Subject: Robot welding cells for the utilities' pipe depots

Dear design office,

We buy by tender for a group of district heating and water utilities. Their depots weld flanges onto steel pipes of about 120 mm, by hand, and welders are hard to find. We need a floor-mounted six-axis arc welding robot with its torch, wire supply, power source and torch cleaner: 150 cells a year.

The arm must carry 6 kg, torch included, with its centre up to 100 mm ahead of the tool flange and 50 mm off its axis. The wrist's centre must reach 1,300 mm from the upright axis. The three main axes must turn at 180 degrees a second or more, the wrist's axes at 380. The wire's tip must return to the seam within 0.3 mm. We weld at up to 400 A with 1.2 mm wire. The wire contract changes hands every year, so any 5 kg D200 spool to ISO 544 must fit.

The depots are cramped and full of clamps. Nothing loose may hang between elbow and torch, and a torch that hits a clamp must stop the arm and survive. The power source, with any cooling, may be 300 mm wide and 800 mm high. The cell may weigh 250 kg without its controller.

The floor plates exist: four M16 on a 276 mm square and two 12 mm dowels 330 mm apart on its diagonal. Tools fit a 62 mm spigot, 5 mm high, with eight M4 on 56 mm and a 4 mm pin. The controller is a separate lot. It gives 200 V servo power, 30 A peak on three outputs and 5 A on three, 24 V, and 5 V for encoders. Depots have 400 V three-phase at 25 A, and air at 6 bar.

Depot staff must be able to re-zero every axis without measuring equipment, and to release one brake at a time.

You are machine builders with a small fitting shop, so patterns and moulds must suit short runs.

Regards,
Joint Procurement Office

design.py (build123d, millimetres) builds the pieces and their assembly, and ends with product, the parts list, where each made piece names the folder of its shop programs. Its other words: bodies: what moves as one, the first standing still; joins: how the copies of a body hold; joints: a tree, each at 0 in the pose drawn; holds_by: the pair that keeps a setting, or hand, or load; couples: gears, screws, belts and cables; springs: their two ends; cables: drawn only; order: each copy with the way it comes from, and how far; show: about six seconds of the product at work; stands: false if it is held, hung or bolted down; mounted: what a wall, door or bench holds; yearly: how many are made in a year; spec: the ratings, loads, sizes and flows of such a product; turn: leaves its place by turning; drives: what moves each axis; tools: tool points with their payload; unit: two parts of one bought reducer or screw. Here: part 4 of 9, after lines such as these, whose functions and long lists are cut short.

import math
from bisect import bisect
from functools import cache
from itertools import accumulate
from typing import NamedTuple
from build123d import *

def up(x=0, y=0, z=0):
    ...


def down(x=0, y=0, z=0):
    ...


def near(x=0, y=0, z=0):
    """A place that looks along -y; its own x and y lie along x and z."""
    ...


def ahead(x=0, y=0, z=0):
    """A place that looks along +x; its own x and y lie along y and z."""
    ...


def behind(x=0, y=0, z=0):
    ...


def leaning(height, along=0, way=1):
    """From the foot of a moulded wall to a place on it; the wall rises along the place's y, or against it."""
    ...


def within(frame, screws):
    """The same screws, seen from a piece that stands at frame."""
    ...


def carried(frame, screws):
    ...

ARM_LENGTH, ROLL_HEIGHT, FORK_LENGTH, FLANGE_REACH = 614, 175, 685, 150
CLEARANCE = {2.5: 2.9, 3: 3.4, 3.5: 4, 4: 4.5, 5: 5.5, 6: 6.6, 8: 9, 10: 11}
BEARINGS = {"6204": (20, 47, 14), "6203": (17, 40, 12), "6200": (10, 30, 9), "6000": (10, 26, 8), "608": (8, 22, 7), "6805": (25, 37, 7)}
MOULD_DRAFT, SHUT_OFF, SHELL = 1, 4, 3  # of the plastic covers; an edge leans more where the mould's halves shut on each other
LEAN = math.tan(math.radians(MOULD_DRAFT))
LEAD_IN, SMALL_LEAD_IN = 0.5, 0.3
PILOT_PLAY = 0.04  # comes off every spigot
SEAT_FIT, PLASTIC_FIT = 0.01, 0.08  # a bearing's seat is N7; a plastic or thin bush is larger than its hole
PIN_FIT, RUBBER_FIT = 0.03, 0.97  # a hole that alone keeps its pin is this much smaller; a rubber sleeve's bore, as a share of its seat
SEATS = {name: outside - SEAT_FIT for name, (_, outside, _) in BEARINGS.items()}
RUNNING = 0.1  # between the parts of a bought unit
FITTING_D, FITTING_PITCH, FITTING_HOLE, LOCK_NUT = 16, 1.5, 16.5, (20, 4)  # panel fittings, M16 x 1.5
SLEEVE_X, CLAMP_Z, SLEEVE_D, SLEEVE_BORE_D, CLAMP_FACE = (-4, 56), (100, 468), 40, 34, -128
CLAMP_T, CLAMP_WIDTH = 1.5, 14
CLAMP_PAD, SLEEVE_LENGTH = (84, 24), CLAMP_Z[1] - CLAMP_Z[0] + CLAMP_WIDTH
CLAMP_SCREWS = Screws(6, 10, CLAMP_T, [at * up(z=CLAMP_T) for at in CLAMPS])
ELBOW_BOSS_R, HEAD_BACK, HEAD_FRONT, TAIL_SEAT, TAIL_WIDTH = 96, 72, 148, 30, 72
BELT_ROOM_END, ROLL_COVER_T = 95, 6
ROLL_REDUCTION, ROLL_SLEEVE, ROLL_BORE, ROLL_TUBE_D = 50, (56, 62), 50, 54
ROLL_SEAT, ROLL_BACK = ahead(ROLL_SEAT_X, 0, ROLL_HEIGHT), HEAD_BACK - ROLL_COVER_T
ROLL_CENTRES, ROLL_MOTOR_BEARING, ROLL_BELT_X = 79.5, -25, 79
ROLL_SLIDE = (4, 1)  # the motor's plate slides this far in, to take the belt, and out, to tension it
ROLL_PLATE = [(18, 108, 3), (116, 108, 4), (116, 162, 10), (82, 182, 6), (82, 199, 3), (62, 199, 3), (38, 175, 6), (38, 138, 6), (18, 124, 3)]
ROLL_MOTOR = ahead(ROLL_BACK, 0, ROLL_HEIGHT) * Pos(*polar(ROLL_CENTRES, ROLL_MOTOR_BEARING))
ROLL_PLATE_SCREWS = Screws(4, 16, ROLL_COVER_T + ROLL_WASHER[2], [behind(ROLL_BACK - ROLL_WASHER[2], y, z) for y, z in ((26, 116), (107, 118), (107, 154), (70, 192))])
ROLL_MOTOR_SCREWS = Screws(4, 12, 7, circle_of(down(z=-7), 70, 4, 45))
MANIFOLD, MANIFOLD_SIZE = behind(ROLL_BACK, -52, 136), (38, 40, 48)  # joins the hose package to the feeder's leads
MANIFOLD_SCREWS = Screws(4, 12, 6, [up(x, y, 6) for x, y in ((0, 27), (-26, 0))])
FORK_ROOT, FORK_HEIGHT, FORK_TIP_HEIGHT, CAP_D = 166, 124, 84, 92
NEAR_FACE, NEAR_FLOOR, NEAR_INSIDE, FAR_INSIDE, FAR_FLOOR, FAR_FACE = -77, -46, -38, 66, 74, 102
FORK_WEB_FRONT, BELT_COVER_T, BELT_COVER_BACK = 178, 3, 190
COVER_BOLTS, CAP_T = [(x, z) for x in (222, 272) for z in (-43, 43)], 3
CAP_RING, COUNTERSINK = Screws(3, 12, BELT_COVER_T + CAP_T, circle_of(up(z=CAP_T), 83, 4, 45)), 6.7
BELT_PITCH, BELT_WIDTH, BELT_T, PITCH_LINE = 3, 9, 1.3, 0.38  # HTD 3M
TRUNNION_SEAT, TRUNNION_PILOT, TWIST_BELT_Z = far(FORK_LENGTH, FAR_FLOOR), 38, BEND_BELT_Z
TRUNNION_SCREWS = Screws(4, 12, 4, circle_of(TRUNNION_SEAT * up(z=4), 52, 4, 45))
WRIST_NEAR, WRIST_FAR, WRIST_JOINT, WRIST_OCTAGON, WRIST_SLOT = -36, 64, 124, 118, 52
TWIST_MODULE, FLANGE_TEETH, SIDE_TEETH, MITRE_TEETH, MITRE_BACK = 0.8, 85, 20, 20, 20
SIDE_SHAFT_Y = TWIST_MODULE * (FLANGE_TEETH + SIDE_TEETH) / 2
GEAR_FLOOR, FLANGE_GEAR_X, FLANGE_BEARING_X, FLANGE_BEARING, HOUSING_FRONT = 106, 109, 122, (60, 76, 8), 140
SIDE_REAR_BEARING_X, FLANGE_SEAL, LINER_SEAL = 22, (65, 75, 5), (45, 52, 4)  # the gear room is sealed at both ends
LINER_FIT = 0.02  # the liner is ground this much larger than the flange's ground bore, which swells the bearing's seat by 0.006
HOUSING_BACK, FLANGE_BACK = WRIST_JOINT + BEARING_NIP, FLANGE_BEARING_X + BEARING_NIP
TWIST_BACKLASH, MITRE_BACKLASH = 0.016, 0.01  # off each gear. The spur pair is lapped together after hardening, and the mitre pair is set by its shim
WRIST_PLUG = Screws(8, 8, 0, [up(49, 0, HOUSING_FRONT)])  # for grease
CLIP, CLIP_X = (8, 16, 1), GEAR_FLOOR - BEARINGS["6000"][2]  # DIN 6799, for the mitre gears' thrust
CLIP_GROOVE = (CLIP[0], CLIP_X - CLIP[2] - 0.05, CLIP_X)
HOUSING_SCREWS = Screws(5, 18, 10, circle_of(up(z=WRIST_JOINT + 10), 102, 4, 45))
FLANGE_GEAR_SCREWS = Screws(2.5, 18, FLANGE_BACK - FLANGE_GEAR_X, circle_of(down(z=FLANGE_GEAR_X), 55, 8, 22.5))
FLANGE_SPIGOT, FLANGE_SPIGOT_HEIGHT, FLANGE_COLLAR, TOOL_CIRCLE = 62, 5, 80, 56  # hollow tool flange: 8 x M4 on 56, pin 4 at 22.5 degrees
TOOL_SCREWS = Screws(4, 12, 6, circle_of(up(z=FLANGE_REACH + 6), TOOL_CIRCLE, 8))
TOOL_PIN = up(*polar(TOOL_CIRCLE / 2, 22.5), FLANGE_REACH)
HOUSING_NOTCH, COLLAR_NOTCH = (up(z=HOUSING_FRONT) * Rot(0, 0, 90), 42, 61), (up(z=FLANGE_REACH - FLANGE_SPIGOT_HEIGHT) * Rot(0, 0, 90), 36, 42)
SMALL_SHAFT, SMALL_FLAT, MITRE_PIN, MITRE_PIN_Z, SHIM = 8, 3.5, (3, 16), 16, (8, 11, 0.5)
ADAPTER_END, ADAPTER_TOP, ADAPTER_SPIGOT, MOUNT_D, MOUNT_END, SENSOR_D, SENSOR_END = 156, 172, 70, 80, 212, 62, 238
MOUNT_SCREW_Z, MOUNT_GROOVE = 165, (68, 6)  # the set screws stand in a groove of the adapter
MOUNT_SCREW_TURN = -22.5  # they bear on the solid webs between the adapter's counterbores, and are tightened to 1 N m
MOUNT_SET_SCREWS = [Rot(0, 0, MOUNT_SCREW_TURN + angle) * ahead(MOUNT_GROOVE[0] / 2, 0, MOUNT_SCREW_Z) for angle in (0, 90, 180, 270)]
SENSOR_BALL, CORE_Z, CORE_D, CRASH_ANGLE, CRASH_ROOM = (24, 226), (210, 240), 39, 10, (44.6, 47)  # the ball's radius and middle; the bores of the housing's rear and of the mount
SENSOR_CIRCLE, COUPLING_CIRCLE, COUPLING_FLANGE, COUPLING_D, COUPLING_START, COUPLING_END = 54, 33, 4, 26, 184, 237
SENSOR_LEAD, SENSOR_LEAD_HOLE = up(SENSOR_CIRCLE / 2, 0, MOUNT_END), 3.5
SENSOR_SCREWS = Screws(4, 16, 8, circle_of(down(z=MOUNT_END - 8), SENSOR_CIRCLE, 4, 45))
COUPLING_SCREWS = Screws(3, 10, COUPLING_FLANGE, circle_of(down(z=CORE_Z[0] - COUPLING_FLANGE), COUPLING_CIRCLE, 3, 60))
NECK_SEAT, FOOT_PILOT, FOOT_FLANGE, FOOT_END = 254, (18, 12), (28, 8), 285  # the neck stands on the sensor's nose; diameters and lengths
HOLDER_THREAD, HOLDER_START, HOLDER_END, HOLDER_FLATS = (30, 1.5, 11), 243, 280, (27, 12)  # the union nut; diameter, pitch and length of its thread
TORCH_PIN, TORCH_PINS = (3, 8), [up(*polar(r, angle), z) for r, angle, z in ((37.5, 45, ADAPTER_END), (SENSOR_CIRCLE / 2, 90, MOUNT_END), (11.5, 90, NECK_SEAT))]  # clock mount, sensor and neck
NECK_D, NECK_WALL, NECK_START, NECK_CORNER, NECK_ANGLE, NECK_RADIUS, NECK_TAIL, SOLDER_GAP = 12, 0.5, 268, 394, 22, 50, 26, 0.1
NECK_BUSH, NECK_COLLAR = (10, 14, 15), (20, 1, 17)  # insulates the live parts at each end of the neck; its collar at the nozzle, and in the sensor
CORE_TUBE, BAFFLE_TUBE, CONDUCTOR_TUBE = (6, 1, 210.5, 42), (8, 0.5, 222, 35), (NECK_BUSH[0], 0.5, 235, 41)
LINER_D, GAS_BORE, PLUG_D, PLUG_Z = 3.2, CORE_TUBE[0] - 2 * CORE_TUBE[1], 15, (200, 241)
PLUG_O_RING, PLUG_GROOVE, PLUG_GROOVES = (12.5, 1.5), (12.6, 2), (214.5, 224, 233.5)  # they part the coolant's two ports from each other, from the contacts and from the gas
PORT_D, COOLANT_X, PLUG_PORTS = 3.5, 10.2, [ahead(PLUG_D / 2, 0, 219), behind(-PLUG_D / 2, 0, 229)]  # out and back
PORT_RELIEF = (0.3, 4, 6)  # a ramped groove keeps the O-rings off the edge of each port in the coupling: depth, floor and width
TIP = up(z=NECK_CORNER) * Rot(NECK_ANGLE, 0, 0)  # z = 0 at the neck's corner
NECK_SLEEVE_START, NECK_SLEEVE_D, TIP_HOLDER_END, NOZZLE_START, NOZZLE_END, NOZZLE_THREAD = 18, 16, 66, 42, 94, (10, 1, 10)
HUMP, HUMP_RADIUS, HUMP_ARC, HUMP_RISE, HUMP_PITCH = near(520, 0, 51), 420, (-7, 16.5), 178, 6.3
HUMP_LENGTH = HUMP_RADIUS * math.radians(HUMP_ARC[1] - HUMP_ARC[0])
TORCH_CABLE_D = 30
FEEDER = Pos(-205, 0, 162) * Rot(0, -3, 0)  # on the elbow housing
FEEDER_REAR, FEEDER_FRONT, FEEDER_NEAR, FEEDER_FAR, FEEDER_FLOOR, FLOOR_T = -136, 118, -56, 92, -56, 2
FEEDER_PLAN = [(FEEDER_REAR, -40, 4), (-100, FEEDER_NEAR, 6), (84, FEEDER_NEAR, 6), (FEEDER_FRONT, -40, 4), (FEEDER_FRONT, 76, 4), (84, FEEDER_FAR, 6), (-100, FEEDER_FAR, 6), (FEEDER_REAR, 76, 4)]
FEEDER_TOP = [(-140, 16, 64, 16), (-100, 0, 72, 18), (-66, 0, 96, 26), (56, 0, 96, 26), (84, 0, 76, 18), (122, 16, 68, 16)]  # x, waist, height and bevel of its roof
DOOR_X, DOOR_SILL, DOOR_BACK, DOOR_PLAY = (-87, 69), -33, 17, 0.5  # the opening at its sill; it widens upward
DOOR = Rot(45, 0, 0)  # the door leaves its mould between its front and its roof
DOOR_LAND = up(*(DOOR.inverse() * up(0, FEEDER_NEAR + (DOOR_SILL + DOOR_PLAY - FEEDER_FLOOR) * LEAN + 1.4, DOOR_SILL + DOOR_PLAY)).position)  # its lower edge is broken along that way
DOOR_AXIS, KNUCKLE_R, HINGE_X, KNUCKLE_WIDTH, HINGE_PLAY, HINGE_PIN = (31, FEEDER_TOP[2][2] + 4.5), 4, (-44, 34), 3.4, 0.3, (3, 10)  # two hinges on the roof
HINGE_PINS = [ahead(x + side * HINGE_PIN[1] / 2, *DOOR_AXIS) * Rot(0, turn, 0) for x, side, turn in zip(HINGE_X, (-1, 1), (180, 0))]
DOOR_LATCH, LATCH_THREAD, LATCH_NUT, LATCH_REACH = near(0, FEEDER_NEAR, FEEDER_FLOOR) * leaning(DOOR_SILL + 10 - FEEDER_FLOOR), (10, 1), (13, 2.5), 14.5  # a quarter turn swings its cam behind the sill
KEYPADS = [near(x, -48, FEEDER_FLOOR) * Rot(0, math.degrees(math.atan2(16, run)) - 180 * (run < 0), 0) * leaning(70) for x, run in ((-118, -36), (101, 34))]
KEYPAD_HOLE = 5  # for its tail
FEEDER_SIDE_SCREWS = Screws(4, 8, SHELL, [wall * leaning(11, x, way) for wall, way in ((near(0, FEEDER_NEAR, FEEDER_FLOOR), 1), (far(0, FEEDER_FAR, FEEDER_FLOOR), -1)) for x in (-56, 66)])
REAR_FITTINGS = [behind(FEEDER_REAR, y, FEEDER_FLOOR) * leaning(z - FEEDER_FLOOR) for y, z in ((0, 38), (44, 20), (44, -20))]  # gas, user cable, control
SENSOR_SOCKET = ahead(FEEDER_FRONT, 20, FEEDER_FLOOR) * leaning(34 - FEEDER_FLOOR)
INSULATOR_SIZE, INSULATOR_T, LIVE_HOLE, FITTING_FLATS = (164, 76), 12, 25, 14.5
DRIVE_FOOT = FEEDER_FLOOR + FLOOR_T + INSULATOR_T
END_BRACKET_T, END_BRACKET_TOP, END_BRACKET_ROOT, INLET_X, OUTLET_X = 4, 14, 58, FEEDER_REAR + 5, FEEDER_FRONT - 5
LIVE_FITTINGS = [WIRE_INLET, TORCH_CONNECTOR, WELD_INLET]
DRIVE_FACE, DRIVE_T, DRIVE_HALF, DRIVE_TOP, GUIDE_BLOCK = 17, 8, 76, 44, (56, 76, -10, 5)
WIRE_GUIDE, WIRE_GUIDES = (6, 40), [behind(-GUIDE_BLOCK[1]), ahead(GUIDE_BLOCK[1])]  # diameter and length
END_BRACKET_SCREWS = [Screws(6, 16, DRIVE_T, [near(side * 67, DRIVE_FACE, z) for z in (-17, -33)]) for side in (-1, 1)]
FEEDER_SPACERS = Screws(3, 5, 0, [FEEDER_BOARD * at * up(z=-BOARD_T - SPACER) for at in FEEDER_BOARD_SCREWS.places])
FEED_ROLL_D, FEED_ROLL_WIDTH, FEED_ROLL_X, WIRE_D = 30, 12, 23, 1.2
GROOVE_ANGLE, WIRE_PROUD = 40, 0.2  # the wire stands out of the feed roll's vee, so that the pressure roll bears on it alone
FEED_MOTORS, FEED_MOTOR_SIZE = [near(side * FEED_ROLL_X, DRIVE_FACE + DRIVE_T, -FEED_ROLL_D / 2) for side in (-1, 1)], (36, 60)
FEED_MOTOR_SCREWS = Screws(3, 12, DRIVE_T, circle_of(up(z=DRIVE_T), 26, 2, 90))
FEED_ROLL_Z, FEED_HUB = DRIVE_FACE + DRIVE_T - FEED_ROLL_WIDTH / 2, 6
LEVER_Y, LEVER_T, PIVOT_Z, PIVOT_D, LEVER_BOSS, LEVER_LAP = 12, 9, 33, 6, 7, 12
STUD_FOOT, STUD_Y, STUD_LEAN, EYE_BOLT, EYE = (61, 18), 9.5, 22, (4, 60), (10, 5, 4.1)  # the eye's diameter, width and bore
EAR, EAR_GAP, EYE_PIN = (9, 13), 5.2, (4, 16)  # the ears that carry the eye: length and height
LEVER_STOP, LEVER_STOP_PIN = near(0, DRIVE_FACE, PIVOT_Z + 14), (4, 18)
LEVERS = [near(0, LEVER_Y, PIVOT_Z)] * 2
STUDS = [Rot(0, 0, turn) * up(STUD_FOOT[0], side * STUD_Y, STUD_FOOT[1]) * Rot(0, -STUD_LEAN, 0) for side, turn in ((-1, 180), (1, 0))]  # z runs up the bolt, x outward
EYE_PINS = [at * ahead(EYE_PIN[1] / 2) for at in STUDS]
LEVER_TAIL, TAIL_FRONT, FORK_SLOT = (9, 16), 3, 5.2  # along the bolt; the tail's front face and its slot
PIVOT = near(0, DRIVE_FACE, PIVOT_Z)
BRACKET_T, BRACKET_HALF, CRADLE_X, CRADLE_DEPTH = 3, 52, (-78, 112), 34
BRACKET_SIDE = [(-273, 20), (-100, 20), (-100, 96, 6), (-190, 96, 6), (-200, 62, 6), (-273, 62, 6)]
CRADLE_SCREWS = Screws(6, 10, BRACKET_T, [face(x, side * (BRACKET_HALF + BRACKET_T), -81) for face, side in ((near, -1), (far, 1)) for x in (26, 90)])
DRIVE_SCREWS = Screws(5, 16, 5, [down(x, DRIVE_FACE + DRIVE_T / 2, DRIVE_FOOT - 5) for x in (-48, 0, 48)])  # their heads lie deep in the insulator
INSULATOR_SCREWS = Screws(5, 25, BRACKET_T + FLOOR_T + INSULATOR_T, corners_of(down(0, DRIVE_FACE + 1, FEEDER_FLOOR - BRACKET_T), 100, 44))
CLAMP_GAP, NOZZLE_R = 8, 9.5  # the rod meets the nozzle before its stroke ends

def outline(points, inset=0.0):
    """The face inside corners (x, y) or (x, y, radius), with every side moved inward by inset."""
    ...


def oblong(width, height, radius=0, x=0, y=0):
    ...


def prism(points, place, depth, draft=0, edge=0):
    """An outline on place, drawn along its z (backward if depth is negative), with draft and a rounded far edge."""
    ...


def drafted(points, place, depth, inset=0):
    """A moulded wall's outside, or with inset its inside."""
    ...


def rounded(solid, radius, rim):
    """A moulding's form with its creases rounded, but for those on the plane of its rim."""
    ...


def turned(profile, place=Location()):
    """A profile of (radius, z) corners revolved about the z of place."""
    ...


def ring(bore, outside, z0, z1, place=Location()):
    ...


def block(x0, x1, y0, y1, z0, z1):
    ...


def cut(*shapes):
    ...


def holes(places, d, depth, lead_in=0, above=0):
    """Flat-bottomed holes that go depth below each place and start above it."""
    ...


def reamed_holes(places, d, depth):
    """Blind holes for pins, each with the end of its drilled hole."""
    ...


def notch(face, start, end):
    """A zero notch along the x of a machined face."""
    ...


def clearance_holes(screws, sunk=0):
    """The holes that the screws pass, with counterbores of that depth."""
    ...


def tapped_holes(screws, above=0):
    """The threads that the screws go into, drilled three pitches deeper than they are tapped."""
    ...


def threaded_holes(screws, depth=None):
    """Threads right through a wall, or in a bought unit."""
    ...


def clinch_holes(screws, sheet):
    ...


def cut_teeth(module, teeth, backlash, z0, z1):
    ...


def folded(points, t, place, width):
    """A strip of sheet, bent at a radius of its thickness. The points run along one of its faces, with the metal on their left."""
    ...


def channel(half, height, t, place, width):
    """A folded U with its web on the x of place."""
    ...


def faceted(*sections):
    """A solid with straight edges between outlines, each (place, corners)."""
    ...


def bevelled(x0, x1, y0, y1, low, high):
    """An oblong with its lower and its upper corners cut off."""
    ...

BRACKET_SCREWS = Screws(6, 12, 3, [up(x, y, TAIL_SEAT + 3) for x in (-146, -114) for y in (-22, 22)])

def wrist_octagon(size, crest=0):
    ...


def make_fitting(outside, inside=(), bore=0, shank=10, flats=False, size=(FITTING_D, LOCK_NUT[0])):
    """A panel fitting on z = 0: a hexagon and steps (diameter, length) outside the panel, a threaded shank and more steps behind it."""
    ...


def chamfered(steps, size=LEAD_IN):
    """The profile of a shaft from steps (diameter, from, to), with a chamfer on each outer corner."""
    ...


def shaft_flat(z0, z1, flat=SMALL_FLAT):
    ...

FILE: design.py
def make_roll_motor_plate():
    inward, outward = ROLL_SLIDE
    slot = oblong(inward + outward + CLEARANCE[4], CLEARANCE[4], CLEARANCE[4] / 2, (inward - outward) / 2)
    with BuildPart() as plate:
        add(prism(ROLL_PLATE, ahead(ROLL_BACK), ROLL_COVER_T))
        holes([ROLL_MOTOR * up(z=ROLL_COVER_T)], 50.2, ROLL_COVER_T)
        threaded_holes(carried(ROLL_MOTOR, ROLL_MOTOR_SCREWS))
        cut(*[prism(slot, ahead(ROLL_BACK, at.position.Y, at.position.Z) * Rot(0, 0, ROLL_MOTOR_BEARING), ROLL_COVER_T) for at in ROLL_PLATE_SCREWS.places])
    return plate.part


def make_manifold():
    with BuildPart() as manifold:
        add(prism(oblong(*MANIFOLD_SIZE[:2], 6), up(), MANIFOLD_SIZE[2], 0, 3))
        add([prism(oblong(12 + abs(2 * at.position.X) / 2, 12 + abs(2 * at.position.Y) / 2, 5, at.position.X / 2, at.position.Y / 2), up(), MANIFOLD_SCREWS.grip) for at in MANIFOLD_SCREWS.places])
        clearance_holes(MANIFOLD_SCREWS)
    return manifold.part


def make_belt_cover(side, drop, turn=0):
    """Drawn as seen from the near side."""
    edge = [(max(x, BELT_COVER_BACK), z - math.copysign(1.5, z), r) for x, z, r in side]
    with BuildPart() as cover:
        with BuildSketch():
            add(outline([(x, z, r if x > BELT_COVER_BACK else 4) for x, z, r in edge]))
            with Locations((FORK_LENGTH, -drop)):
                Circle(CAP_D / 2)
                Circle(25, mode=Mode.SUBTRACT)  # to look at the belt, under the cap
        extrude(amount=BELT_COVER_T)
        holes([up(x, z, BELT_COVER_T) for x, z in COVER_BOLTS], CLEARANCE[5], BELT_COVER_T)
        holes([up(FORK_LENGTH, -drop) * Rot(0, 0, -turn) * at for at in CAP_RING.places], CLEARANCE[3], CAP_T, above=1)
    return cover.part


def make_wrist_cap():
    with BuildPart() as cap:
        add(ring(0, CAP_D, 0, CAP_T))
        holes(CAP_RING.places, CLEARANCE[CAP_RING.d], CAP_T, (COUNTERSINK - CLEARANCE[CAP_RING.d]) / 2)
    return cap.part


def make_sleeve():
    """Corrugated conduit, NW 34."""
    length, ribs = SLEEVE_LENGTH, 44
    step = (length - 2 * CLAMP_WIDTH) / (ribs + 0.5)
    wave = [(SLEEVE_D / 2 - dip, CLAMP_WIDTH + step * (k + part)) for k in range(ribs + 1) for dip, part in ((0, 0), (1.8, 0.25), (0, 0.5))]
    with BuildPart() as sleeve:
        add(turned([(SLEEVE_BORE_D / 2, 0), (SLEEVE_D / 2, 0), *wave, (SLEEVE_D / 2, length), (SLEEVE_BORE_D / 2, length)]))
    return sleeve.part


def make_sleeve_clamp():
    """A double saddle clip with one screw between its saddles."""
    middle, radius = (SLEEVE_X[1] - SLEEVE_X[0]) / 2, SLEEVE_D / 2
    with BuildPart() as clamp:
        for more, mode in ((CLAMP_T, Mode.ADD), (0, Mode.SUBTRACT)):
            reach = radius + more
            add([prism([(x - reach, -5 * (not more)), (x + reach, -5 * (not more)), (x + reach, radius + reach, reach), (x - reach, radius + reach, reach)], near(y=CLAMP_WIDTH / 2), CLAMP_WIDTH) for x in (-middle, middle)], mode=mode)
        add(block(radius - middle, middle - radius, -CLAMP_WIDTH / 2, CLAMP_WIDTH / 2, 0, CLAMP_T))
        holes([up(z=CLAMP_T)], CLEARANCE[CLAMP_SCREWS.d], CLAMP_T)
    return clamp.part


# ================================================================ Wrist
NOSE_Z = WRIST_FAR - FAR_FLOOR  # the trunnion's shoulder
CROSS_WIDTH, TRUNNION_END = BEARINGS["608"][2], 13
TRUNNION = [(11.1, NOSE_Z - 7), (12, NOSE_Z - 7), (12.5, NOSE_Z - 6.5), (12.5, NOSE_Z), (14.25, NOSE_Z), (14.25, -8), ((TRUNNION_PILOT - PILOT_PLAY) / 2 - 0.5, -8), ((TRUNNION_PILOT - PILOT_PLAY) / 2, -7.5),
            ((TRUNNION_PILOT - PILOT_PLAY) / 2, 0), (31, 0), (31, 3.5), (30.5, 4), (15, 4), (15, TRUNNION_END - 0.5), (14.5, TRUNNION_END), (11.4, TRUNNION_END), (SEATS["608"] / 2, TRUNNION_END - 0.4),
            (SEATS["608"] / 2, TRUNNION_END - CROSS_WIDTH), (9.5, TRUNNION_END - CROSS_WIDTH), (9.5, NOSE_Z + CROSS_WIDTH), (SEATS["608"] / 2, NOSE_Z + CROSS_WIDTH), (SEATS["608"] / 2, NOSE_Z), (11.1, NOSE_Z - 0.5)]
CROSS_FLOOR = FAR_FLOOR - SIDE_SHAFT_Y  # the trunnion's face, along the cross shaft
CROSS_BEARINGS = [up(z=CROSS_FLOOR + z) for z in (NOSE_Z, TRUNNION_END - CROSS_WIDTH)]
CROSS_COLLAR = CROSS_FLOOR + NOSE_Z - SHIM[2]
CROSS_STEPS = [(SMALL_SHAFT, 9, MITRE_BACK), (11, MITRE_BACK, CROSS_COLLAR), (SMALL_SHAFT, CROSS_COLLAR, CROSS_FLOOR + TWIST_BELT_Z + BELT_WIDTH + 1.5)]
SIDE_STEPS = [(SMALL_SHAFT, 9, SIDE_REAR_BEARING_X + 7), (9.5, SIDE_REAR_BEARING_X + 7, CLIP_X - 0.5), (BEARINGS["6000"][0], CLIP_X - 0.5, GEAR_FLOOR), (13, GEAR_FLOOR, FLANGE_GEAR_X),
              (TWIST_MODULE * (SIDE_TEETH + 2), FLANGE_GEAR_X, FLANGE_BEARING_X - 2)]


def make_trunnion():
    with BuildPart() as trunnion:
        add(turned(TRUNNION))
        clearance_holes(within(TRUNNION_SEAT, TRUNNION_SCREWS))
    return trunnion.part


CROSS_FLAT, MITRE_PIN_SEAT = shaft_flat(CROSS_FLOOR + TRUNNION_END + 2, 70), ahead(MITRE_PIN[1] / 2, 0, MITRE_PIN_Z)
MITRE_PIN_HOLE = (MITRE_PIN[0] - PIN_FIT, MITRE_PIN[1])


def make_cross_shaft():
    with BuildPart() as shaft:
        add(turned(chamfered(CROSS_STEPS, 0.3)))
        cut(CROSS_FLAT)
        holes([MITRE_PIN_SEAT], *MITRE_PIN_HOLE)
    return shaft.part


def make_side_shaft():
    with BuildPart() as shaft:
        add(turned(chamfered(SIDE_STEPS, 0.3)))
        cut(ring(CLIP_GROOVE[0], 12, *CLIP_GROOVE[1:]))
        holes([MITRE_PIN_SEAT], *MITRE_PIN_HOLE)
        cut_teeth(TWIST_MODULE, SIDE_TEETH, TWIST_BACKLASH, *SIDE_STEPS[-1][1:])
    return shaft.part


@cache
def make_mitre_gear():
    """Module 1, straight teeth, its apex at the origin."""
    radius, inner, lean = MITRE_TEETH / 2, 0.7, math.sqrt(0.5)
    virtual = radius / lean
    involute = lambda r: math.tan(a := math.acos(min(virtual * math.cos(math.radians(20)) / r, 1))) - a
    half_gap = lambda h: (virtual + h) * ((math.pi / 2 + MITRE_BACKLASH) / 2 / virtual - involute(virtual) + involute(virtual + h))
    heights = (-1.25, -0.7, -0.3, 0.1, 0.5, 1.2)
    gap = [Vector(radius + lean * h, side * half_gap(h), radius - lean * h) for side in (1, -1) for h in heights[::side]]
    tip, root = (radius + lean, radius - lean), (radius - 1.5 * lean, radius + 1.5 * lean)
    with BuildPart() as gear:
        add(turned([(SMALL_SHAFT / 2, inner * root[1]), (inner * root[0], inner * root[1]), (inner * tip[0], inner * tip[1]), tip, (8, 12), (8, MITRE_BACK), (SMALL_SHAFT / 2, MITRE_BACK)]))
        with PolarLocations(0, MITRE_TEETH, 180 / MITRE_TEETH):
            cut(Solid.make_loft([Wire.make_polygon([p * size for p in gap]) for size in (0.62, 1.05)], ruled=True))
        holes([MITRE_PIN_SEAT], *MITRE_PIN)
    return gear.part


def make_flange_housing():
    with BuildPart() as housing:
        add(prism(wrist_octagon(WRIST_OCTAGON), up(z=HOUSING_BACK), HOUSING_FRONT - HOUSING_BACK))
        holes([down(z=HOUSING_BACK)], FLANGE_BEARING[1], FLANGE_BEARING_X + FLANGE_BEARING[2] - HOUSING_BACK, LEAD_IN)
        holes([up(z=HOUSING_FRONT)], FLANGE_SEAL[1], FLANGE_SEAL[2], LEAD_IN)
        holes([up(z=HOUSING_FRONT)], 72, 20)
        clearance_holes(HOUSING_SCREWS, 8)
        threaded_holes(WRIST_PLUG, 20)
        cut(notch(*HOUSING_NOTCH))
    return housing.part


COLLAR_Z = FLANGE_REACH - FLANGE_SPIGOT_HEIGHT
FLANGE = [(ROLL_BORE / 2, FLANGE_BACK), (FLANGE_BEARING[0] / 2 - 0.3, FLANGE_BACK), (FLANGE_BEARING[0] / 2, FLANGE_BACK + 0.3), (FLANGE_BEARING[0] / 2, FLANGE_BEARING_X + FLANGE_BEARING[2]),
          (FLANGE_SEAL[0] / 2 - 0.5, FLANGE_BEARING_X + FLANGE_BEARING[2]), (FLANGE_SEAL[0] / 2, FLANGE_BEARING_X + FLANGE_BEARING[2] + 1.5), (FLANGE_SEAL[0] / 2, HOUSING_FRONT + 1), (FLANGE_COLLAR / 2, HOUSING_FRONT + 1),
          (FLANGE_COLLAR / 2, COLLAR_Z), ((FLANGE_SPIGOT - PILOT_PLAY) / 2, COLLAR_Z), ((FLANGE_SPIGOT - PILOT_PLAY) / 2, FLANGE_REACH - 0.3), (FLANGE_SPIGOT / 2 - 0.3, FLANGE_REACH), (ROLL_BORE / 2, FLANGE_REACH)]
FLANGE_GEAR_TIP = TWIST_MODULE * (FLANGE_TEETH / 2 + 1)
FLANGE_GEAR = [(ROLL_BORE / 2, FLANGE_GEAR_X), (FLANGE_GEAR_TIP, FLANGE_GEAR_X), (FLANGE_GEAR_TIP, FLANGE_BEARING_X - 2), (32, FLANGE_BEARING_X - 2), (32, FLANGE_BEARING_X), (ROLL_BORE / 2, FLANGE_BEARING_X)]


def make_tool_flange():
    with BuildPart() as flange:
        add(turned(FLANGE))
        tapped_holes(TOOL_SCREWS)
        tapped_holes(FLANGE_GEAR_SCREWS)
        reamed_holes([TOOL_PIN], 4, 7)
        cut(notch(*COLLAR_NOTCH))
    return flange.part


LINER_START, LINER_R = GEAR_FLOOR - LINER_SEAL[2] - 2, (ROLL_BORE + LINER_FIT) / 2
FLANGE_LINER = [(21, LINER_START + 0.6), (21.5, LINER_START), (LINER_SEAL[0] / 2 - 0.4, LINER_START), (LINER_SEAL[0] / 2, LINER_START + 1.5), (LINER_SEAL[0] / 2, GEAR_FLOOR + 1), (LINER_R - 0.5, GEAR_FLOOR + 1),
                (LINER_R, GEAR_FLOOR + 2), (LINER_R, FLANGE_REACH), (23, FLANGE_REACH), (23, GEAR_FLOOR + 10), (21, GEAR_FLOOR + 4)]


def make_flange_liner():
    """Centres the gear on the flange, keeps the torch cable off it, and runs in the gear room's rear seal."""
    with BuildPart() as liner:
        add(turned(FLANGE_LINER))
    return liner.part


def make_flange_gear():
    with BuildPart() as gear:
        add(turned(FLANGE_GEAR))
        clearance_holes(FLANGE_GEAR_SCREWS)
        cut_teeth(TWIST_MODULE, FLANGE_TEETH, TWIST_BACKLASH, FLANGE_GEAR_X, FLANGE_BEARING_X - 2)
    return gear.part


# ================================================================ Torch
ADAPTER = [(FLANGE_SPIGOT / 2 + 0.5, COLLAR_Z + 0.5), (FLANGE_COLLAR / 2, COLLAR_Z + 0.5), (FLANGE_COLLAR / 2, ADAPTER_END), ((ADAPTER_SPIGOT - PILOT_PLAY) / 2, ADAPTER_END), ((ADAPTER_SPIGOT - PILOT_PLAY) / 2, ADAPTER_TOP - 0.5),
           (ADAPTER_SPIGOT / 2 - 0.5, ADAPTER_TOP), (23, ADAPTER_TOP), (23, FLANGE_REACH), (FLANGE_SPIGOT / 2, FLANGE_REACH), (FLANGE_SPIGOT / 2, COLLAR_Z + 1)]
ADAPTER_GROOVE = (MOUNT_GROOVE[0], MOUNT_SCREW_Z - MOUNT_GROOVE[1] / 2, MOUNT_SCREW_Z + MOUNT_GROOVE[1] / 2)
MOUNT = [(ADAPTER_SPIGOT / 2 + 0.5, ADAPTER_END), (MOUNT_D / 2, ADAPTER_END), (MOUNT_D / 2, MOUNT_END - 16), (MOUNT_D / 2 - 4, MOUNT_END - 2), (MOUNT_D / 2 - 6, MOUNT_END), (CRASH_ROOM[1] / 2, MOUNT_END),
         (CRASH_ROOM[1] / 2, MOUNT_END - SENSOR_SCREWS.grip), (31.5, MOUNT_END - SENSOR_SCREWS.grip), (31.5, 178), (ADAPTER_SPIGOT / 2, 174), (ADAPTER_SPIGOT / 2, ADAPTER_END + 0.5)]
MOUNT_FLATS = (MOUNT_D - 1.6, 19)  # round the set screws: across, and their length
FOOT_START, FOOT_SHOULDER, HOLDER_CORE = NECK_SEAT - FOOT_PILOT[1], NECK_SEAT + FOOT_FLANGE[1], HOLDER_THREAD[0] - HOLDER_THREAD[1]
NECK_HOLDER = [(HOLDER_CORE / 2, HOLDER_START), (20.5, HOLDER_START), (20.5, HOLDER_START + 2), (18, HOLDER_START + 5), (15, HOLDER_END - 1), (14, HOLDER_END),
               (NECK_SLEEVE_D / 2 + 0.25, HOLDER_END), (NECK_SLEEVE_D / 2 + 0.25, FOOT_SHOULDER), (HOLDER_CORE / 2, FOOT_SHOULDER)]
HOLDER_TAPPED = HOLDER_THREAD[2] + 2 * HOLDER_THREAD[1]
SPANNER_FLATS = [prism(oblong(30, HOLDER_FLATS[1] + 2), Rot(0, 0, turn) * ahead(HOLDER_FLATS[0] / 2, 0, HOLDER_END + 1 - HOLDER_FLATS[1] / 2), 5) for turn in (90, 270)]
BUSH_SEAT, BUSH_DEPTH, NECK_SOCKET = NECK_BUSH[1] - PLASTIC_FIT, NECK_BUSH[2] - NECK_COLLAR[1], NECK_D + SOLDER_GAP
NECK_FOOT = [(BUSH_SEAT / 2, FOOT_START), (FOOT_PILOT[0] / 2 - 0.5, FOOT_START), ((FOOT_PILOT[0] - PILOT_PLAY / 2) / 2, FOOT_START + 0.5), ((FOOT_PILOT[0] - PILOT_PLAY / 2) / 2, NECK_SEAT), (FOOT_FLANGE[0] / 2, NECK_SEAT),
             (FOOT_FLANGE[0] / 2, FOOT_SHOULDER), (NECK_SLEEVE_D / 2, FOOT_SHOULDER), (NECK_SLEEVE_D / 2, FOOT_END - 1), (NECK_SLEEVE_D / 2 - 1, FOOT_END), (NECK_SOCKET / 2, FOOT_END), (NECK_SOCKET / 2, NECK_START),
             (5.5, NECK_START), (5.5, FOOT_START + BUSH_DEPTH + 1), (BUSH_SEAT / 2, FOOT_START + BUSH_DEPTH + 1)]
PLUG_BORES = [(CONDUCTOR_TUBE[0] + SOLDER_GAP, CONDUCTOR_TUBE[2]), (CONDUCTOR_TUBE[0] - 2 * CONDUCTOR_TUBE[1], PLUG_PORTS[1].position.Z - 2), (BAFFLE_TUBE[0] + SOLDER_GAP, BAFFLE_TUBE[2]),
              (BAFFLE_TUBE[0] - 2 * BAFFLE_TUBE[1], PLUG_PORTS[0].position.Z - 2), (CORE_TUBE[0] + SOLDER_GAP, CORE_TUBE[2])]  # diameter and floor: each tube's socket, and the rooms behind the ports
NECK_PLUG = [(GAS_BORE / 2, PLUG_Z[0]), (PLUG_D / 2 - 1, PLUG_Z[0]), (PLUG_D / 2, PLUG_Z[0] + 1), (PLUG_D / 2, PLUG_Z[1]), (GAS_BORE / 2, PLUG_Z[1])]
NECK_SLEEVE_END = NOZZLE_START - NECK_COLLAR[1]
NECK_SLEEVE = [(NECK_SOCKET / 2, NECK_SLEEVE_START), (NECK_SLEEVE_D / 2 - 0.5, NECK_SLEEVE_START), (NECK_SLEEVE_D / 2, NECK_SLEEVE_START + 1), (NECK_SLEEVE_D / 2, NECK_SLEEVE_END), (BUSH_SEAT / 2, NECK_SLEEVE_END), (BUSH_SEAT / 2, NECK_TAIL), (NECK_SOCKET / 2, NECK_TAIL)]
SHANK_START, SHANK_D, NOSE_D, TIP_THREAD, TIP_BORE = CONDUCTOR_TUBE[3] - 3, CONDUCTOR_TUBE[0] - 2 * CONDUCTOR_TUBE[1] - SOLDER_GAP, 8.5, (6, 9), 5
NOZZLE_SEAT_END, CORE_SOCKET = NOZZLE_START + NOZZLE_THREAD[2], (CORE_TUBE[0] + SOLDER_GAP, CORE_TUBE[3] - SHANK_START)
TIP_HOLDER = [(GAS_BORE / 2, SHANK_START), (SHANK_D / 2, SHANK_START), (SHANK_D / 2, CONDUCTOR_TUBE[3]), (NOZZLE_THREAD[0] / 2, CONDUCTOR_TUBE[3]), (NOZZLE_THREAD[0] / 2, NOZZLE_SEAT_END - 0.8),
              (NOSE_D / 2, NOZZLE_SEAT_END), (NOSE_D / 2, TIP_HOLDER_END), (TIP_BORE / 2, TIP_HOLDER_END), (TIP_BORE / 2, NOZZLE_START + 6), (GAS_BORE / 2, NOZZLE_START + 6)]
GAS_PORTS = [Rot(0, 0, 90 * k) * ahead(NOSE_D / 2, 0, NOZZLE_SEAT_END + 2) for k in range(4)]

NECK_INSULATION = (10.8, 0.3, NECK_START + 4, 11)  # 0.2 of play in the jacket and on the conductor; it ends past the bend, away from the soldered ends, where the bushes keep the conductor off the jacket
PIN_DEPTH = TORCH_PIN[1] / 2 + 1


def make_torch_adapter():
    """The insulating flange: no metal joins the torch mount to the robot."""
    with BuildPart() as adapter:
        add(turned(ADAPTER))
        cut(ring(ADAPTER_GROOVE[0], ADAPTER_SPIGOT + 1, *ADAPTER_GROOVE[1:]))
        clearance_holes(TOOL_SCREWS, ADAPTER_TOP - ADAPTER_END)
        holes([TOOL_PIN * up(z=ADAPTER_TOP - FLANGE_REACH)], 4, ADAPTER_TOP - FLANGE_REACH)
        reamed_holes(TORCH_PINS[:1], TORCH_PIN[0], PIN_DEPTH)
    return adapter.part


def make_torch_mount():
    with BuildPart() as mount:
        add(turned(MOUNT))
        cut(ring(0, MOUNT_D + 2, ADAPTER_END, ADAPTER_END + MOUNT_FLATS[1]) - prism(oblong(MOUNT_FLATS[0], MOUNT_FLATS[0]), Rot(0, 0, MOUNT_SCREW_TURN), MOUNT_END))
        clearance_holes(SENSOR_SCREWS)
        holes(MOUNT_SET_SCREWS, 5, 1, above=7)
        holes([SENSOR_LEAD], SENSOR_LEAD_HOLE, SENSOR_SCREWS.grip)
        reamed_holes([TORCH_PINS[0] * down(), TORCH_PINS[1]], TORCH_PIN[0], PIN_DEPTH)
    return mount.part


def make_collision_sensor():
    """The housing, which is screwed to the mount."""
    radius, middle = SENSOR_BALL
    with BuildPart() as sensor:
        add(turned([(0, MOUNT_END), (SENSOR_D / 2, MOUNT_END), (SENSOR_D / 2, MOUNT_END + 8), (SENSOR_D / 2 - 1.5, MOUNT_END + 9), (SENSOR_D / 2, MOUNT_END + 10), (SENSOR_D / 2, SENSOR_END - 4), (SENSOR_D / 2 - 5, SENSOR_END), (0, SENSOR_END)]))
        with Locations(up(z=middle)):
            Sphere(radius + RUNNING / 2, mode=Mode.SUBTRACT)
        holes([down(z=MOUNT_END)], CRASH_ROOM[0], middle - MOUNT_END)
        threaded_holes(SENSOR_SCREWS)
        holes([TORCH_PINS[1] * down()], TORCH_PIN[0], PIN_DEPTH)
    return sensor.part


def make_sensor_core():
    """Its springs, its seat and its contact stay undrawn."""
    radius, middle = SENSOR_BALL
    with BuildPart() as core:
        with Locations(up(z=middle)):
            Sphere(radius)
        add(ring(0, SENSOR_D, *CORE_Z), mode=Mode.INTERSECT)
        add([ring(0, CORE_D, CORE_Z[0], middle), ring(0, HOLDER_THREAD[0], middle, NECK_SEAT)])
        holes([up(z=NECK_SEAT)], FOOT_PILOT[0], NECK_SEAT - middle)
        holes([down(z=CORE_Z[0])], COUPLING_D + RUNNING, COUPLING_END + 0.5 - CORE_Z[0])
        threaded_holes(COUPLING_SCREWS)
        cut(prism(oblong(TORCH_PIN[0] + 0.02, TORCH_PIN[0] + 1, TORCH_PIN[0] / 2), TORCH_PINS[2], -PIN_DEPTH))  # a slot, so that pin and pilot don't fight
    return core.part


def make_neck_holder():
    """The union nut that draws the neck's foot onto its seat."""
    with BuildPart() as holder:
        add(turned(NECK_HOLDER))
        holes([down(z=HOLDER_START)], HOLDER_THREAD[0], HOLDER_TAPPED)
        cut(*SPANNER_FLATS)
    return holder.part


def make_neck_foot():
    with BuildPart() as foot:
        add(turned(NECK_FOOT))
        reamed_holes([TORCH_PINS[2] * down()], TORCH_PIN[0], PIN_DEPTH)
    return foot.part


def make_neck_bush(collar_d):
    """Its collar lies under z = 0. The bore closes a little as it is pressed in."""
    bore = NECK_BUSH[0] - PLASTIC_FIT / 2
    with BuildPart() as bush:
        add([ring(bore, NECK_BUSH[1], 0, BUSH_DEPTH), ring(bore, collar_d, -NECK_COLLAR[1], 0)])
    return bush.part


def make_neck_plug():
    """Takes current, coolant and gas from the coupling to the three tubes."""
    with BuildPart() as plug:
        add(turned(NECK_PLUG))
        for d, floor in PLUG_BORES:
            holes([up(z=PLUG_Z[1])], d, PLUG_Z[1] - floor)
        cut(*[ring(PLUG_GROOVE[0], PLUG_D + 1, z - PLUG_GROOVE[1] / 2, z + PLUG_GROOVE[1] / 2) for z in PLUG_GROOVES])
        holes(PLUG_PORTS, PORT_D, PLUG_D / 2)
    return plug.part


def make_turned(profile):
    with BuildPart() as part:
        add(turned(profile))
    return part.part


NECK_SETBACK = NECK_RADIUS * math.tan(math.radians(NECK_ANGLE / 2))
NECK_JACKET = (NECK_D, NECK_WALL, NECK_START, NECK_TAIL)


def make_neck_tube(d, wall, start, tail):
    """The neck's steel jacket, which is not live, or a tube inside it."""
    with BuildPart() as tube:
        with BuildLine() as path:
            FilletPolyline((0, 0, start), (0, 0, NECK_CORNER), (TIP * up(z=tail)).position, radius=NECK_RADIUS)
        with BuildSketch(Plane.XY.offset(start)):
            Circle(d / 2)
            Circle(d / 2 - wall, mode=Mode.SUBTRACT)
        sweep(path=path.line)
    return tube.part


def make_tip_holder():
    with BuildPart() as holder:
        add(turned(TIP_HOLDER))
        holes([down(z=SHANK_START)], *CORE_SOCKET)
        holes([up(z=TIP_HOLDER_END)], *TIP_THREAD)
        holes(GAS_PORTS, 2, 3)
    return holder.part


def make_contact_tip():
    with BuildPart() as tip:
        add(turned([(0.7, TIP_HOLDER_END - 4), (LINER_D / 2, TIP_HOLDER_END - 7), (3, TIP_HOLDER_END - 7), (3, TIP_HOLDER_END), (4, TIP_HOLDER_END), (4, NOZZLE_END - 9), (2.5, NOZZLE_END - 2), (0.7, NOZZLE_END - 2)]))
    return tip.part


def make_nozzle():
    """It screws home on the tip bush's collar."""
    seat = NOZZLE_THREAD[0] / 2
    with BuildPart() as nozzle:
        add(turned([(seat, NOZZLE_START), (NOZZLE_R, NOZZLE_START), (NOZZLE_R, NOZZLE_END - 20), (7, NOZZLE_END), (5.8, NOZZLE_END), (7.8, NOZZLE_END - 20), (7.8, NOZZLE_SEAT_END), (seat, NOZZLE_SEAT_END)]))
    return nozzle.part


def on_hump(length):
    """A place on the torch cable, that far from where its straight rise ends and its arch begins; its z points along the cable."""
    return HUMP * up(0, -HUMP_RADIUS) * Rot(0, 0, -HUMP_ARC[0] - math.degrees(max(length, 0) / HUMP_RADIUS)) * ahead(min(length, 0), HUMP_RADIUS)


def make_torch_sleeve():
    with BuildPart() as sleeve:
        wall = on_hump(0) * Face(Wire.make_circle(TORCH_CABLE_D / 2 + 0.8), [Wire.make_circle(TORCH_CABLE_D / 2)])
        revolve(wall, (HUMP * down(0, -HUMP_RADIUS)).z_axis, HUMP_ARC[1] - HUMP_ARC[0])
        add(Solid.extrude(wall, on_hump(-HUMP_RISE).position - on_hump(0).position))
        add([ring(TORCH_CABLE_D + 0.6, TORCH_CABLE_D + 5, -1.8, 1.8, on_hump((k + 0.5) * HUMP_PITCH)) for k in range(-int(HUMP_RISE / HUMP_PITCH), int(HUMP_LENGTH / HUMP_PITCH))])
    return sleeve.part


def make_cable_coupling():
    """The torch cable's end. The neck plugs into it, and its flange, on the sensor's core, takes the cable's twist and pull."""
    bore, (depth, floor, width) = PLUG_D + RUNNING / 2, PORT_RELIEF
    with BuildPart() as coupling:
        add([ring(GAS_BORE, COUPLING_D, COUPLING_START, COUPLING_END), ring(GAS_BORE, CORE_D, CORE_Z[0] - COUPLING_FLANGE, CORE_Z[0])])
        holes([up(z=COUPLING_END)], bore, COUPLING_END - PLUG_Z[0] + 0.5, 1)
        for port in PLUG_PORTS:
            cut(turned([(0, -width / 2), (bore / 2, -width / 2), (bore / 2 + depth, -floor / 2), (bore / 2 + depth, floor / 2), (bore / 2, width / 2), (0, width / 2)], up(z=port.position.Z)))
            holes([port], PORT_D, 1, above=COOLANT_X - PLUG_D / 2)
            holes([down(math.copysign(COOLANT_X, port.position.X), 0, COUPLING_START)], PORT_D + 0.1, port.position.Z + 2 - COUPLING_START)
        clearance_holes(COUPLING_SCREWS)
    return coupling.part


# ================================================================ Wire feeder
def make_feeder_bracket():
    with BuildPart() as bracket:
        add(channel(BRACKET_HALF, 80, BRACKET_T, ahead(-190, 0, TAIL_SEAT), 200))
        add(prism(BRACKET_SIDE, near(y=60), 120), mode=Mode.INTERSECT)
        clearance_holes(BRACKET_SCREWS)
        clinch_holes(carried(FEEDER, CRADLE_SCREWS), BRACKET_T)
        holes([near(x, -BRACKET_HALF, 52) for x in (-264, -244)], 5, 2 * BRACKET_HALF)  # for cable ties
    return bracket.part


def make_feeder_cradle():
    with BuildPart() as cradle:
        add(channel(BRACKET_HALF + BRACKET_T, CRADLE_DEPTH, BRACKET_T, ahead(sum(CRADLE_X) / 2, 0, FEEDER_FLOOR) * Rot(0, 0, 180), CRADLE_X[1] - CRADLE_X[0]))
        cut(*[prism(oblong(24, 5, 2), near(x, 60, z), 120) for x, z in ((0, -71), (0, -82), (56, -71))], prism([(36, -91), (44, -82, 3), (72, -82, 3), (80, -91)], near(y=60), 120))  # for cable straps
        clearance_holes(CRADLE_SCREWS)
        clearance_holes(INSULATOR_SCREWS)
    return cradle.part


def make_feeder_floor():
    near_y, far_y, rim = FEEDER_NEAR + SHELL, FEEDER_FAR - SHELL, 18
    with BuildPart() as floor:
        add(folded([(near_y + rim * LEAN, FEEDER_FLOOR + rim), (near_y, FEEDER_FLOOR), (far_y, FEEDER_FLOOR), (far_y - rim * LEAN, FEEDER_FLOOR + rim)], FLOOR_T, ahead(-6), 170))
        extrude(Pos(0, 0, FEEDER_FLOOR) * outline([(x, min(max(y, near_y + 2), far_y - 2)) for x, y, _ in FEEDER_PLAN], SHELL + 0.5), FLOOR_T)
        clearance_holes(INSULATOR_SCREWS)
        clinch_holes(FEEDER_SIDE_SCREWS, FLOOR_T)
    return floor.part


@cache
def feeder_skin(inset=0, wider=0):
    """The case's outside, or with inset the room in it; wider moves its far side out."""
    with BuildPart() as skin:
        add(drafted([(x, y + wider * (y > 0), r) for x, y, r in FEEDER_PLAN], up(z=FEEDER_FLOOR), 160, inset))
        add(faceted(*[(ahead(x), bevelled(FEEDER_NEAR + waist + inset - 3, FEEDER_FAR + wider - waist - inset + 3, -70, top - inset, 2, bevel - 0.6 * inset)) for x, waist, top, bevel in FEEDER_TOP]), mode=Mode.INTERSECT)
    return rounded(skin.solid(), 0.3 * SHELL, Plane.XY.offset(FEEDER_FLOOR)) if inset else skin.part


def door_opening(play=0):
    return prism(oblong(DOOR_X[1] - DOOR_X[0] - 2 * play, DOOR_BACK + 80 - 2 * play, 0, sum(DOOR_X) / 2, (DOOR_BACK - 80) / 2), up(z=DOOR_SILL + play), 140, -SHUT_OFF)


def hinge_lugs():
    """Two on the roof beside each of the door's knuckles."""
    (y, z), foot, width = DOOR_AXIS, FEEDER_TOP[2][2] - 1, (HINGE_PIN[1] - KNUCKLE_WIDTH) / 2 - HINGE_PLAY
    side = [(y - KNUCKLE_R, foot), (y + KNUCKLE_R + 3, foot), (y + KNUCKLE_R - 0.5, z + KNUCKLE_R, 4), (y - KNUCKLE_R + 0.2, z + KNUCKLE_R, 3.5)]
    return [prism(side, ahead(x + way * HINGE_PIN[1] / 2), -way * width) for x in HINGE_X for way in (-1, 1)]


def make_feeder_case():
    with BuildPart() as case:
        add(feeder_skin(0))
        cut(feeder_skin(SHELL), door_opening())
        add(hinge_lugs())
        holes(HINGE_PINS, HINGE_PIN[0] - PIN_FIT, HINGE_PIN[1])
        clearance_holes(FEEDER_SIDE_SCREWS)
        holes([*REAR_FITTINGS, SENSOR_SOCKET], FITTING_HOLE, SHELL + 1)
        holes(LIVE_FITTINGS, LIVE_HOLE, 0, above=6)
        holes(KEYPADS, KEYPAD_HOLE, SHELL + 1)
    return case.part


def make_angled_socket():
    with BuildPart() as socket:
        add([make_fitting([(27, 31)], flats=True), ring(0, 24, 0, 22, behind(z=22))])
    return socket.part


def make_torch_connector():
    with BuildPart() as connector:
        add(make_fitting([(30, 8), (34, 22), (27, 6), (34, 83), (29, 8)], [(10, OUTLET_X - GUIDE_BLOCK[1] - 12)], 2.5, flats=True))
        with PolarLocations(17.5, 16):
            cut(ring(0, 3.5, 13, 35))  # the union nut's flutes
        with PolarLocations(17.5, 8):
            cut(ring(0, 4, 48, 116))
        cut(turned([(0, GUIDE_BLOCK[1] + 2 - OUTLET_X), (3.5, GUIDE_BLOCK[1] + 2 - OUTLET_X), (0, GUIDE_BLOCK[1] + 10 - OUTLET_X)]))  # funnel
    return connector.part


def make_drive_insulator():
    with BuildPart() as insulator:
        add(prism(oblong(*INSULATOR_SIZE, 6, 0, DRIVE_FACE + 1), up(z=DRIVE_FOOT), -INSULATOR_T))
        clearance_holes(DRIVE_SCREWS, INSULATOR_T)
        clearance_holes(INSULATOR_SCREWS)
    return insulator.part


def keyed_hole(place, depth):
    """A fitting's hole, with two flats that keep it from turning."""
    return ring(0, FITTING_HOLE, -depth, 1, place) & place * block(-FITTING_FLATS / 2 - 0.1, FITTING_FLATS / 2 + 0.1, -10, 10, -depth, 1)


def make_end_bracket(face, near_edge, fittings, screws):
    """An angle on the back of the drive plate. The front one is also the weld current's bar to the torch connector."""
    side, back = math.copysign(1, face), DRIVE_FACE + DRIVE_T + END_BRACKET_T
    with BuildPart() as bracket:
        add(folded([(face, near_edge), (face, back), (side * END_BRACKET_ROOT, back)][::int(side)], END_BRACKET_T, up(z=(END_BRACKET_TOP + DRIVE_FOOT) / 2), END_BRACKET_TOP - DRIVE_FOOT))
        cut(*[keyed_hole(place, END_BRACKET_T) for place in fittings])
        clinch_holes(screws, END_BRACKET_T)
    return bracket.part


def make_wire_guide():
    """z = 0 on its outer end; each end has a funnel."""
    d, length = WIRE_GUIDE[0] + PLASTIC_FIT, WIRE_GUIDE[1]
    with BuildPart() as guide:
        add(turned([(2.5, 0), (d / 2, 0), (d / 2, 3 - length), (2.3, -length), (1.9, -length), (1, 3 - length), (1, -6)]))
    return guide.part


def make_control_socket():
    with BuildPart() as socket:
        add(make_fitting([(18, 24), (12, 16)]))
        with PolarLocations(9.4, 12):
            cut(ring(0, 2, 9, 23))  # the locking ring's flutes
    return socket.part


def make_keypad():
    with BuildPart() as keypad:
        add(prism(oblong(18, 38, 3), up(), 1))
        add([prism(oblong(11, 11, 2, 0, y), up(), 1.8) for y in (-8, 8)])
    return keypad.part


def door_recesses():
    """Three finger grips, and the sunk field in the brow."""
    front, bevel = near(0, FEEDER_NEAR, FEEDER_FLOOR), FEEDER_TOP[2][3]
    brow = up(sum(HINGE_X) / 2, FEEDER_NEAR - 3 + bevel / 2, FEEDER_TOP[2][2] - bevel / 2) * DOOR
    return [prism(oblong(22, 6, 2.5), front * leaning(116) * up(z=0.1), -1.1, 50), *[prism(oblong(22, 6, 2.5), front * leaning(29, x) * up(z=0.1), -1.1, 50) for x in (-26, 26)],
            prism([(-40, -9), (40, -9), (52, 13), (-52, 13)], brow * up(z=0.1), -1.1, 10)]


def door_knuckles():
    """Each reaches from the door's roof back over the case."""
    (y, z), roof = DOOR_AXIS, FEEDER_TOP[2][2]
    side = [(y - 20, roof - 1), (y - 5.4, roof - 1), (y - 5.4, z - KNUCKLE_R), (y + KNUCKLE_R, z - KNUCKLE_R, 3.9), (y + KNUCKLE_R, z + KNUCKLE_R, 3.9), (y - 10, z + KNUCKLE_R, 3)]
    return [prism(side, ahead(x - KNUCKLE_WIDTH / 2), KNUCKLE_WIDTH) for x in HINGE_X]


def make_feeder_door():
    """z is the way out of its mould."""
    with BuildPart() as door:
        add(DOOR.inverse() * feeder_skin(0))
        cut(DOOR.inverse() * feeder_skin(SHELL))
        add(DOOR.inverse() * door_opening(DOOR_PLAY), mode=Mode.INTERSECT)
        cut(*[DOOR.inverse() * recess for recess in door_recesses()], DOOR_LAND * block(-100, 100, -5, 0, -5, 5))
        add([DOOR.inverse() * knuckle for knuckle in door_knuckles()])
        holes([DOOR.inverse() * at for at in HINGE_PINS], HINGE_PIN[0] + 0.2, HINGE_PIN[1])
        holes([DOOR.inverse() * DOOR_LATCH], LATCH_THREAD[0] + 0.2, SHELL + 1)
    return door.part


def make_door_latch():
    """z = 0 on the door's outside; its flange lies inside."""
    with BuildPart() as latch:
        add([ring(6 + RUNNING, LATCH_THREAD[0], -SHELL, LATCH_NUT[1] + 0.5), ring(6 + RUNNING, 15, -SHELL - 4, -SHELL)])
    return latch.part


def make_latch_cam():
    """With its wing; the nose bears on the inside of the sill."""
    top, back = LATCH_NUT[1] + 0.5 + RUNNING, -SHELL - 4 - RUNNING
    with BuildPart() as cam:
        add([ring(0, 6, back, top), ring(0, 8.6, top, top + 1.5), prism(oblong(3, 8, 1), up(z=top + 1.5), 6)])
        add(prism(oblong(8, LATCH_REACH + 4, 3, 0, 2 - LATCH_REACH / 2), up(z=back), -2))
        add(prism([(-4, back), (4, back), (4, -SHELL - 1.2), (1.5, -SHELL - 0.03), (-1.5, -SHELL - 0.03), (-4, -SHELL - 1.2)], near(y=5.5 - LATCH_REACH), 5))
    return cam.part


def eye_ears():
    width = (EYE_PIN[1] - EAR_GAP) / 2
    return [prism(oblong(width, EAR[0], 1, way * (EAR_GAP + width) / 2), near(side * STUD_FOOT[0], DRIVE_FACE, STUD_FOOT[1]) * Rot(0, 0, side * STUD_LEAN), EAR[1]) for side in (-1, 1) for way in (-1, 1)]


def make_drive_plate():
    x0, x1, z0, z1 = GUIDE_BLOCK
    with BuildPart() as plate:
        add(prism([(-DRIVE_HALF, DRIVE_FOOT), (DRIVE_HALF, DRIVE_FOOT), (DRIVE_HALF, DRIVE_TOP, 6), (15, DRIVE_TOP, 6), (6, DRIVE_TOP + 9, 4), (-6, DRIVE_TOP + 9, 4), (-15, DRIVE_TOP, 6), (-DRIVE_HALF, DRIVE_TOP, 6)], near(y=DRIVE_FACE), -DRIVE_T))
        add([prism(oblong(x1 - x0, z1 - z0, 2, side * (x0 + x1) / 2, (z0 + z1) / 2), near(y=DRIVE_FACE), DRIVE_FACE + FEED_ROLL_WIDTH / 2) for side in (-1, 1)])
        holes(WIRE_GUIDES, WIRE_GUIDE[0], x1 - x0)
        for screws in END_BRACKET_SCREWS:
            clearance_holes(screws)
        add(eye_ears())
        holes(EYE_PINS, EYE_PIN[0] - PIN_FIT, EYE_PIN[1])
        holes([LEVER_STOP], LEVER_STOP_PIN[0] - PIN_FIT, DRIVE_T)
        holes([near(y=DRIVE_FACE)], 8, DRIVE_T)
        holes([PIVOT], 5, DRIVE_T)
        holes([at * up(z=DRIVE_T) for at in FEED_MOTORS], 14, DRIVE_T)
        tapped_holes(DRIVE_SCREWS)
        threaded_holes(FEEDER_SPACERS, DRIVE_T)
        for at in FEED_MOTORS:
            clearance_holes(carried(at, FEED_MOTOR_SCREWS))
    return plate.part


def make_centre_guide():
    with BuildPart() as guide:
        add(turned([(0, -DRIVE_T - 2), (3.6, -DRIVE_T - 2), (4.3, -DRIVE_T), (4, -DRIVE_T), (4, 0), (5, 0), (5, DRIVE_FACE + 5), (0, DRIVE_FACE + 5)]))
        cut(block(-1, 1, -5, 5, -DRIVE_T - 2, 0))  # lets its barb spring
        holes([ahead(6, 0, DRIVE_FACE)], 2, 12)
    return guide.part


def make_feed_motor():
    d, length = FEED_MOTOR_SIZE
    with BuildPart() as motor:
        add([ring(0, d, -22, 0), ring(0, d - 2, -length, 0), ring(0, 13.9, 0, 3)])
        cut(ring(0, SMALL_SHAFT + RUNNING, -0.5 * length, 3), ring(0, d / 2 + 1, -0.45 * length - RUNNING, -10 + RUNNING))
        threaded_holes(FEED_MOTOR_SCREWS)
    return motor.part


FEED_SET_SCREW = ahead(SMALL_FLAT + 4, 0, FEED_ROLL_Z - FEED_HUB / 2)


def make_feed_roll():
    middle, flank = FEED_ROLL_Z + FEED_ROLL_WIDTH / 2, math.radians(GROOVE_ANGLE / 2)
    apex = FEED_ROLL_D / 2 + WIRE_PROUD - WIRE_D / 2 * (1 + 1 / math.sin(flank))
    with BuildPart() as roll:
        add([ring(SMALL_SHAFT, FEED_ROLL_D, FEED_ROLL_Z, FEED_ROLL_Z + FEED_ROLL_WIDTH), ring(SMALL_SHAFT, 16, FEED_ROLL_Z - FEED_HUB, FEED_ROLL_Z)])
        cut(turned([(apex, middle), *[(apex + 3, middle + side * 3 * math.tan(flank)) for side in (-1, 1)]]), ring(12, 24, FEED_ROLL_Z + FEED_ROLL_WIDTH - 1.5, 40))
        holes([FEED_SET_SCREW], 3, 5, above=1)
    return roll.part


def on_stud(across, along):
    """A corner of the front pressure lever, measured on its eye bolt."""
    spot = (LEVERS[1].inverse() * STUDS[1] * up(across, 0, along)).position
    return spot.X, spot.Y


LEVER_ROLL, TAIL_TOP = (FEED_ROLL_X, FEED_ROLL_D / 2 + WIRE_PROUD - PIVOT_Z), LEVER_Y - TAIL_FRONT


def half_lap(side):
    return ring(0, 2 * LEVER_LAP, -0.05 * side, LEVER_T * side)

def lever_fork(side):
    """The slot for the eye bolt, open to the front."""
    corners = [on_stud(way * FORK_SLOT / 2, along) for way, along in ((-1, LEVER_TAIL[0] - 5), (1, LEVER_TAIL[0] - 5), (1, LEVER_TAIL[1] + 5), (-1, LEVER_TAIL[1] + 5))]
    return prism([(side * x, y) for x, y in corners], up(z=LEVER_Y - STUD_Y - EYE_BOLT[0] / 2 - 0.05), 12)
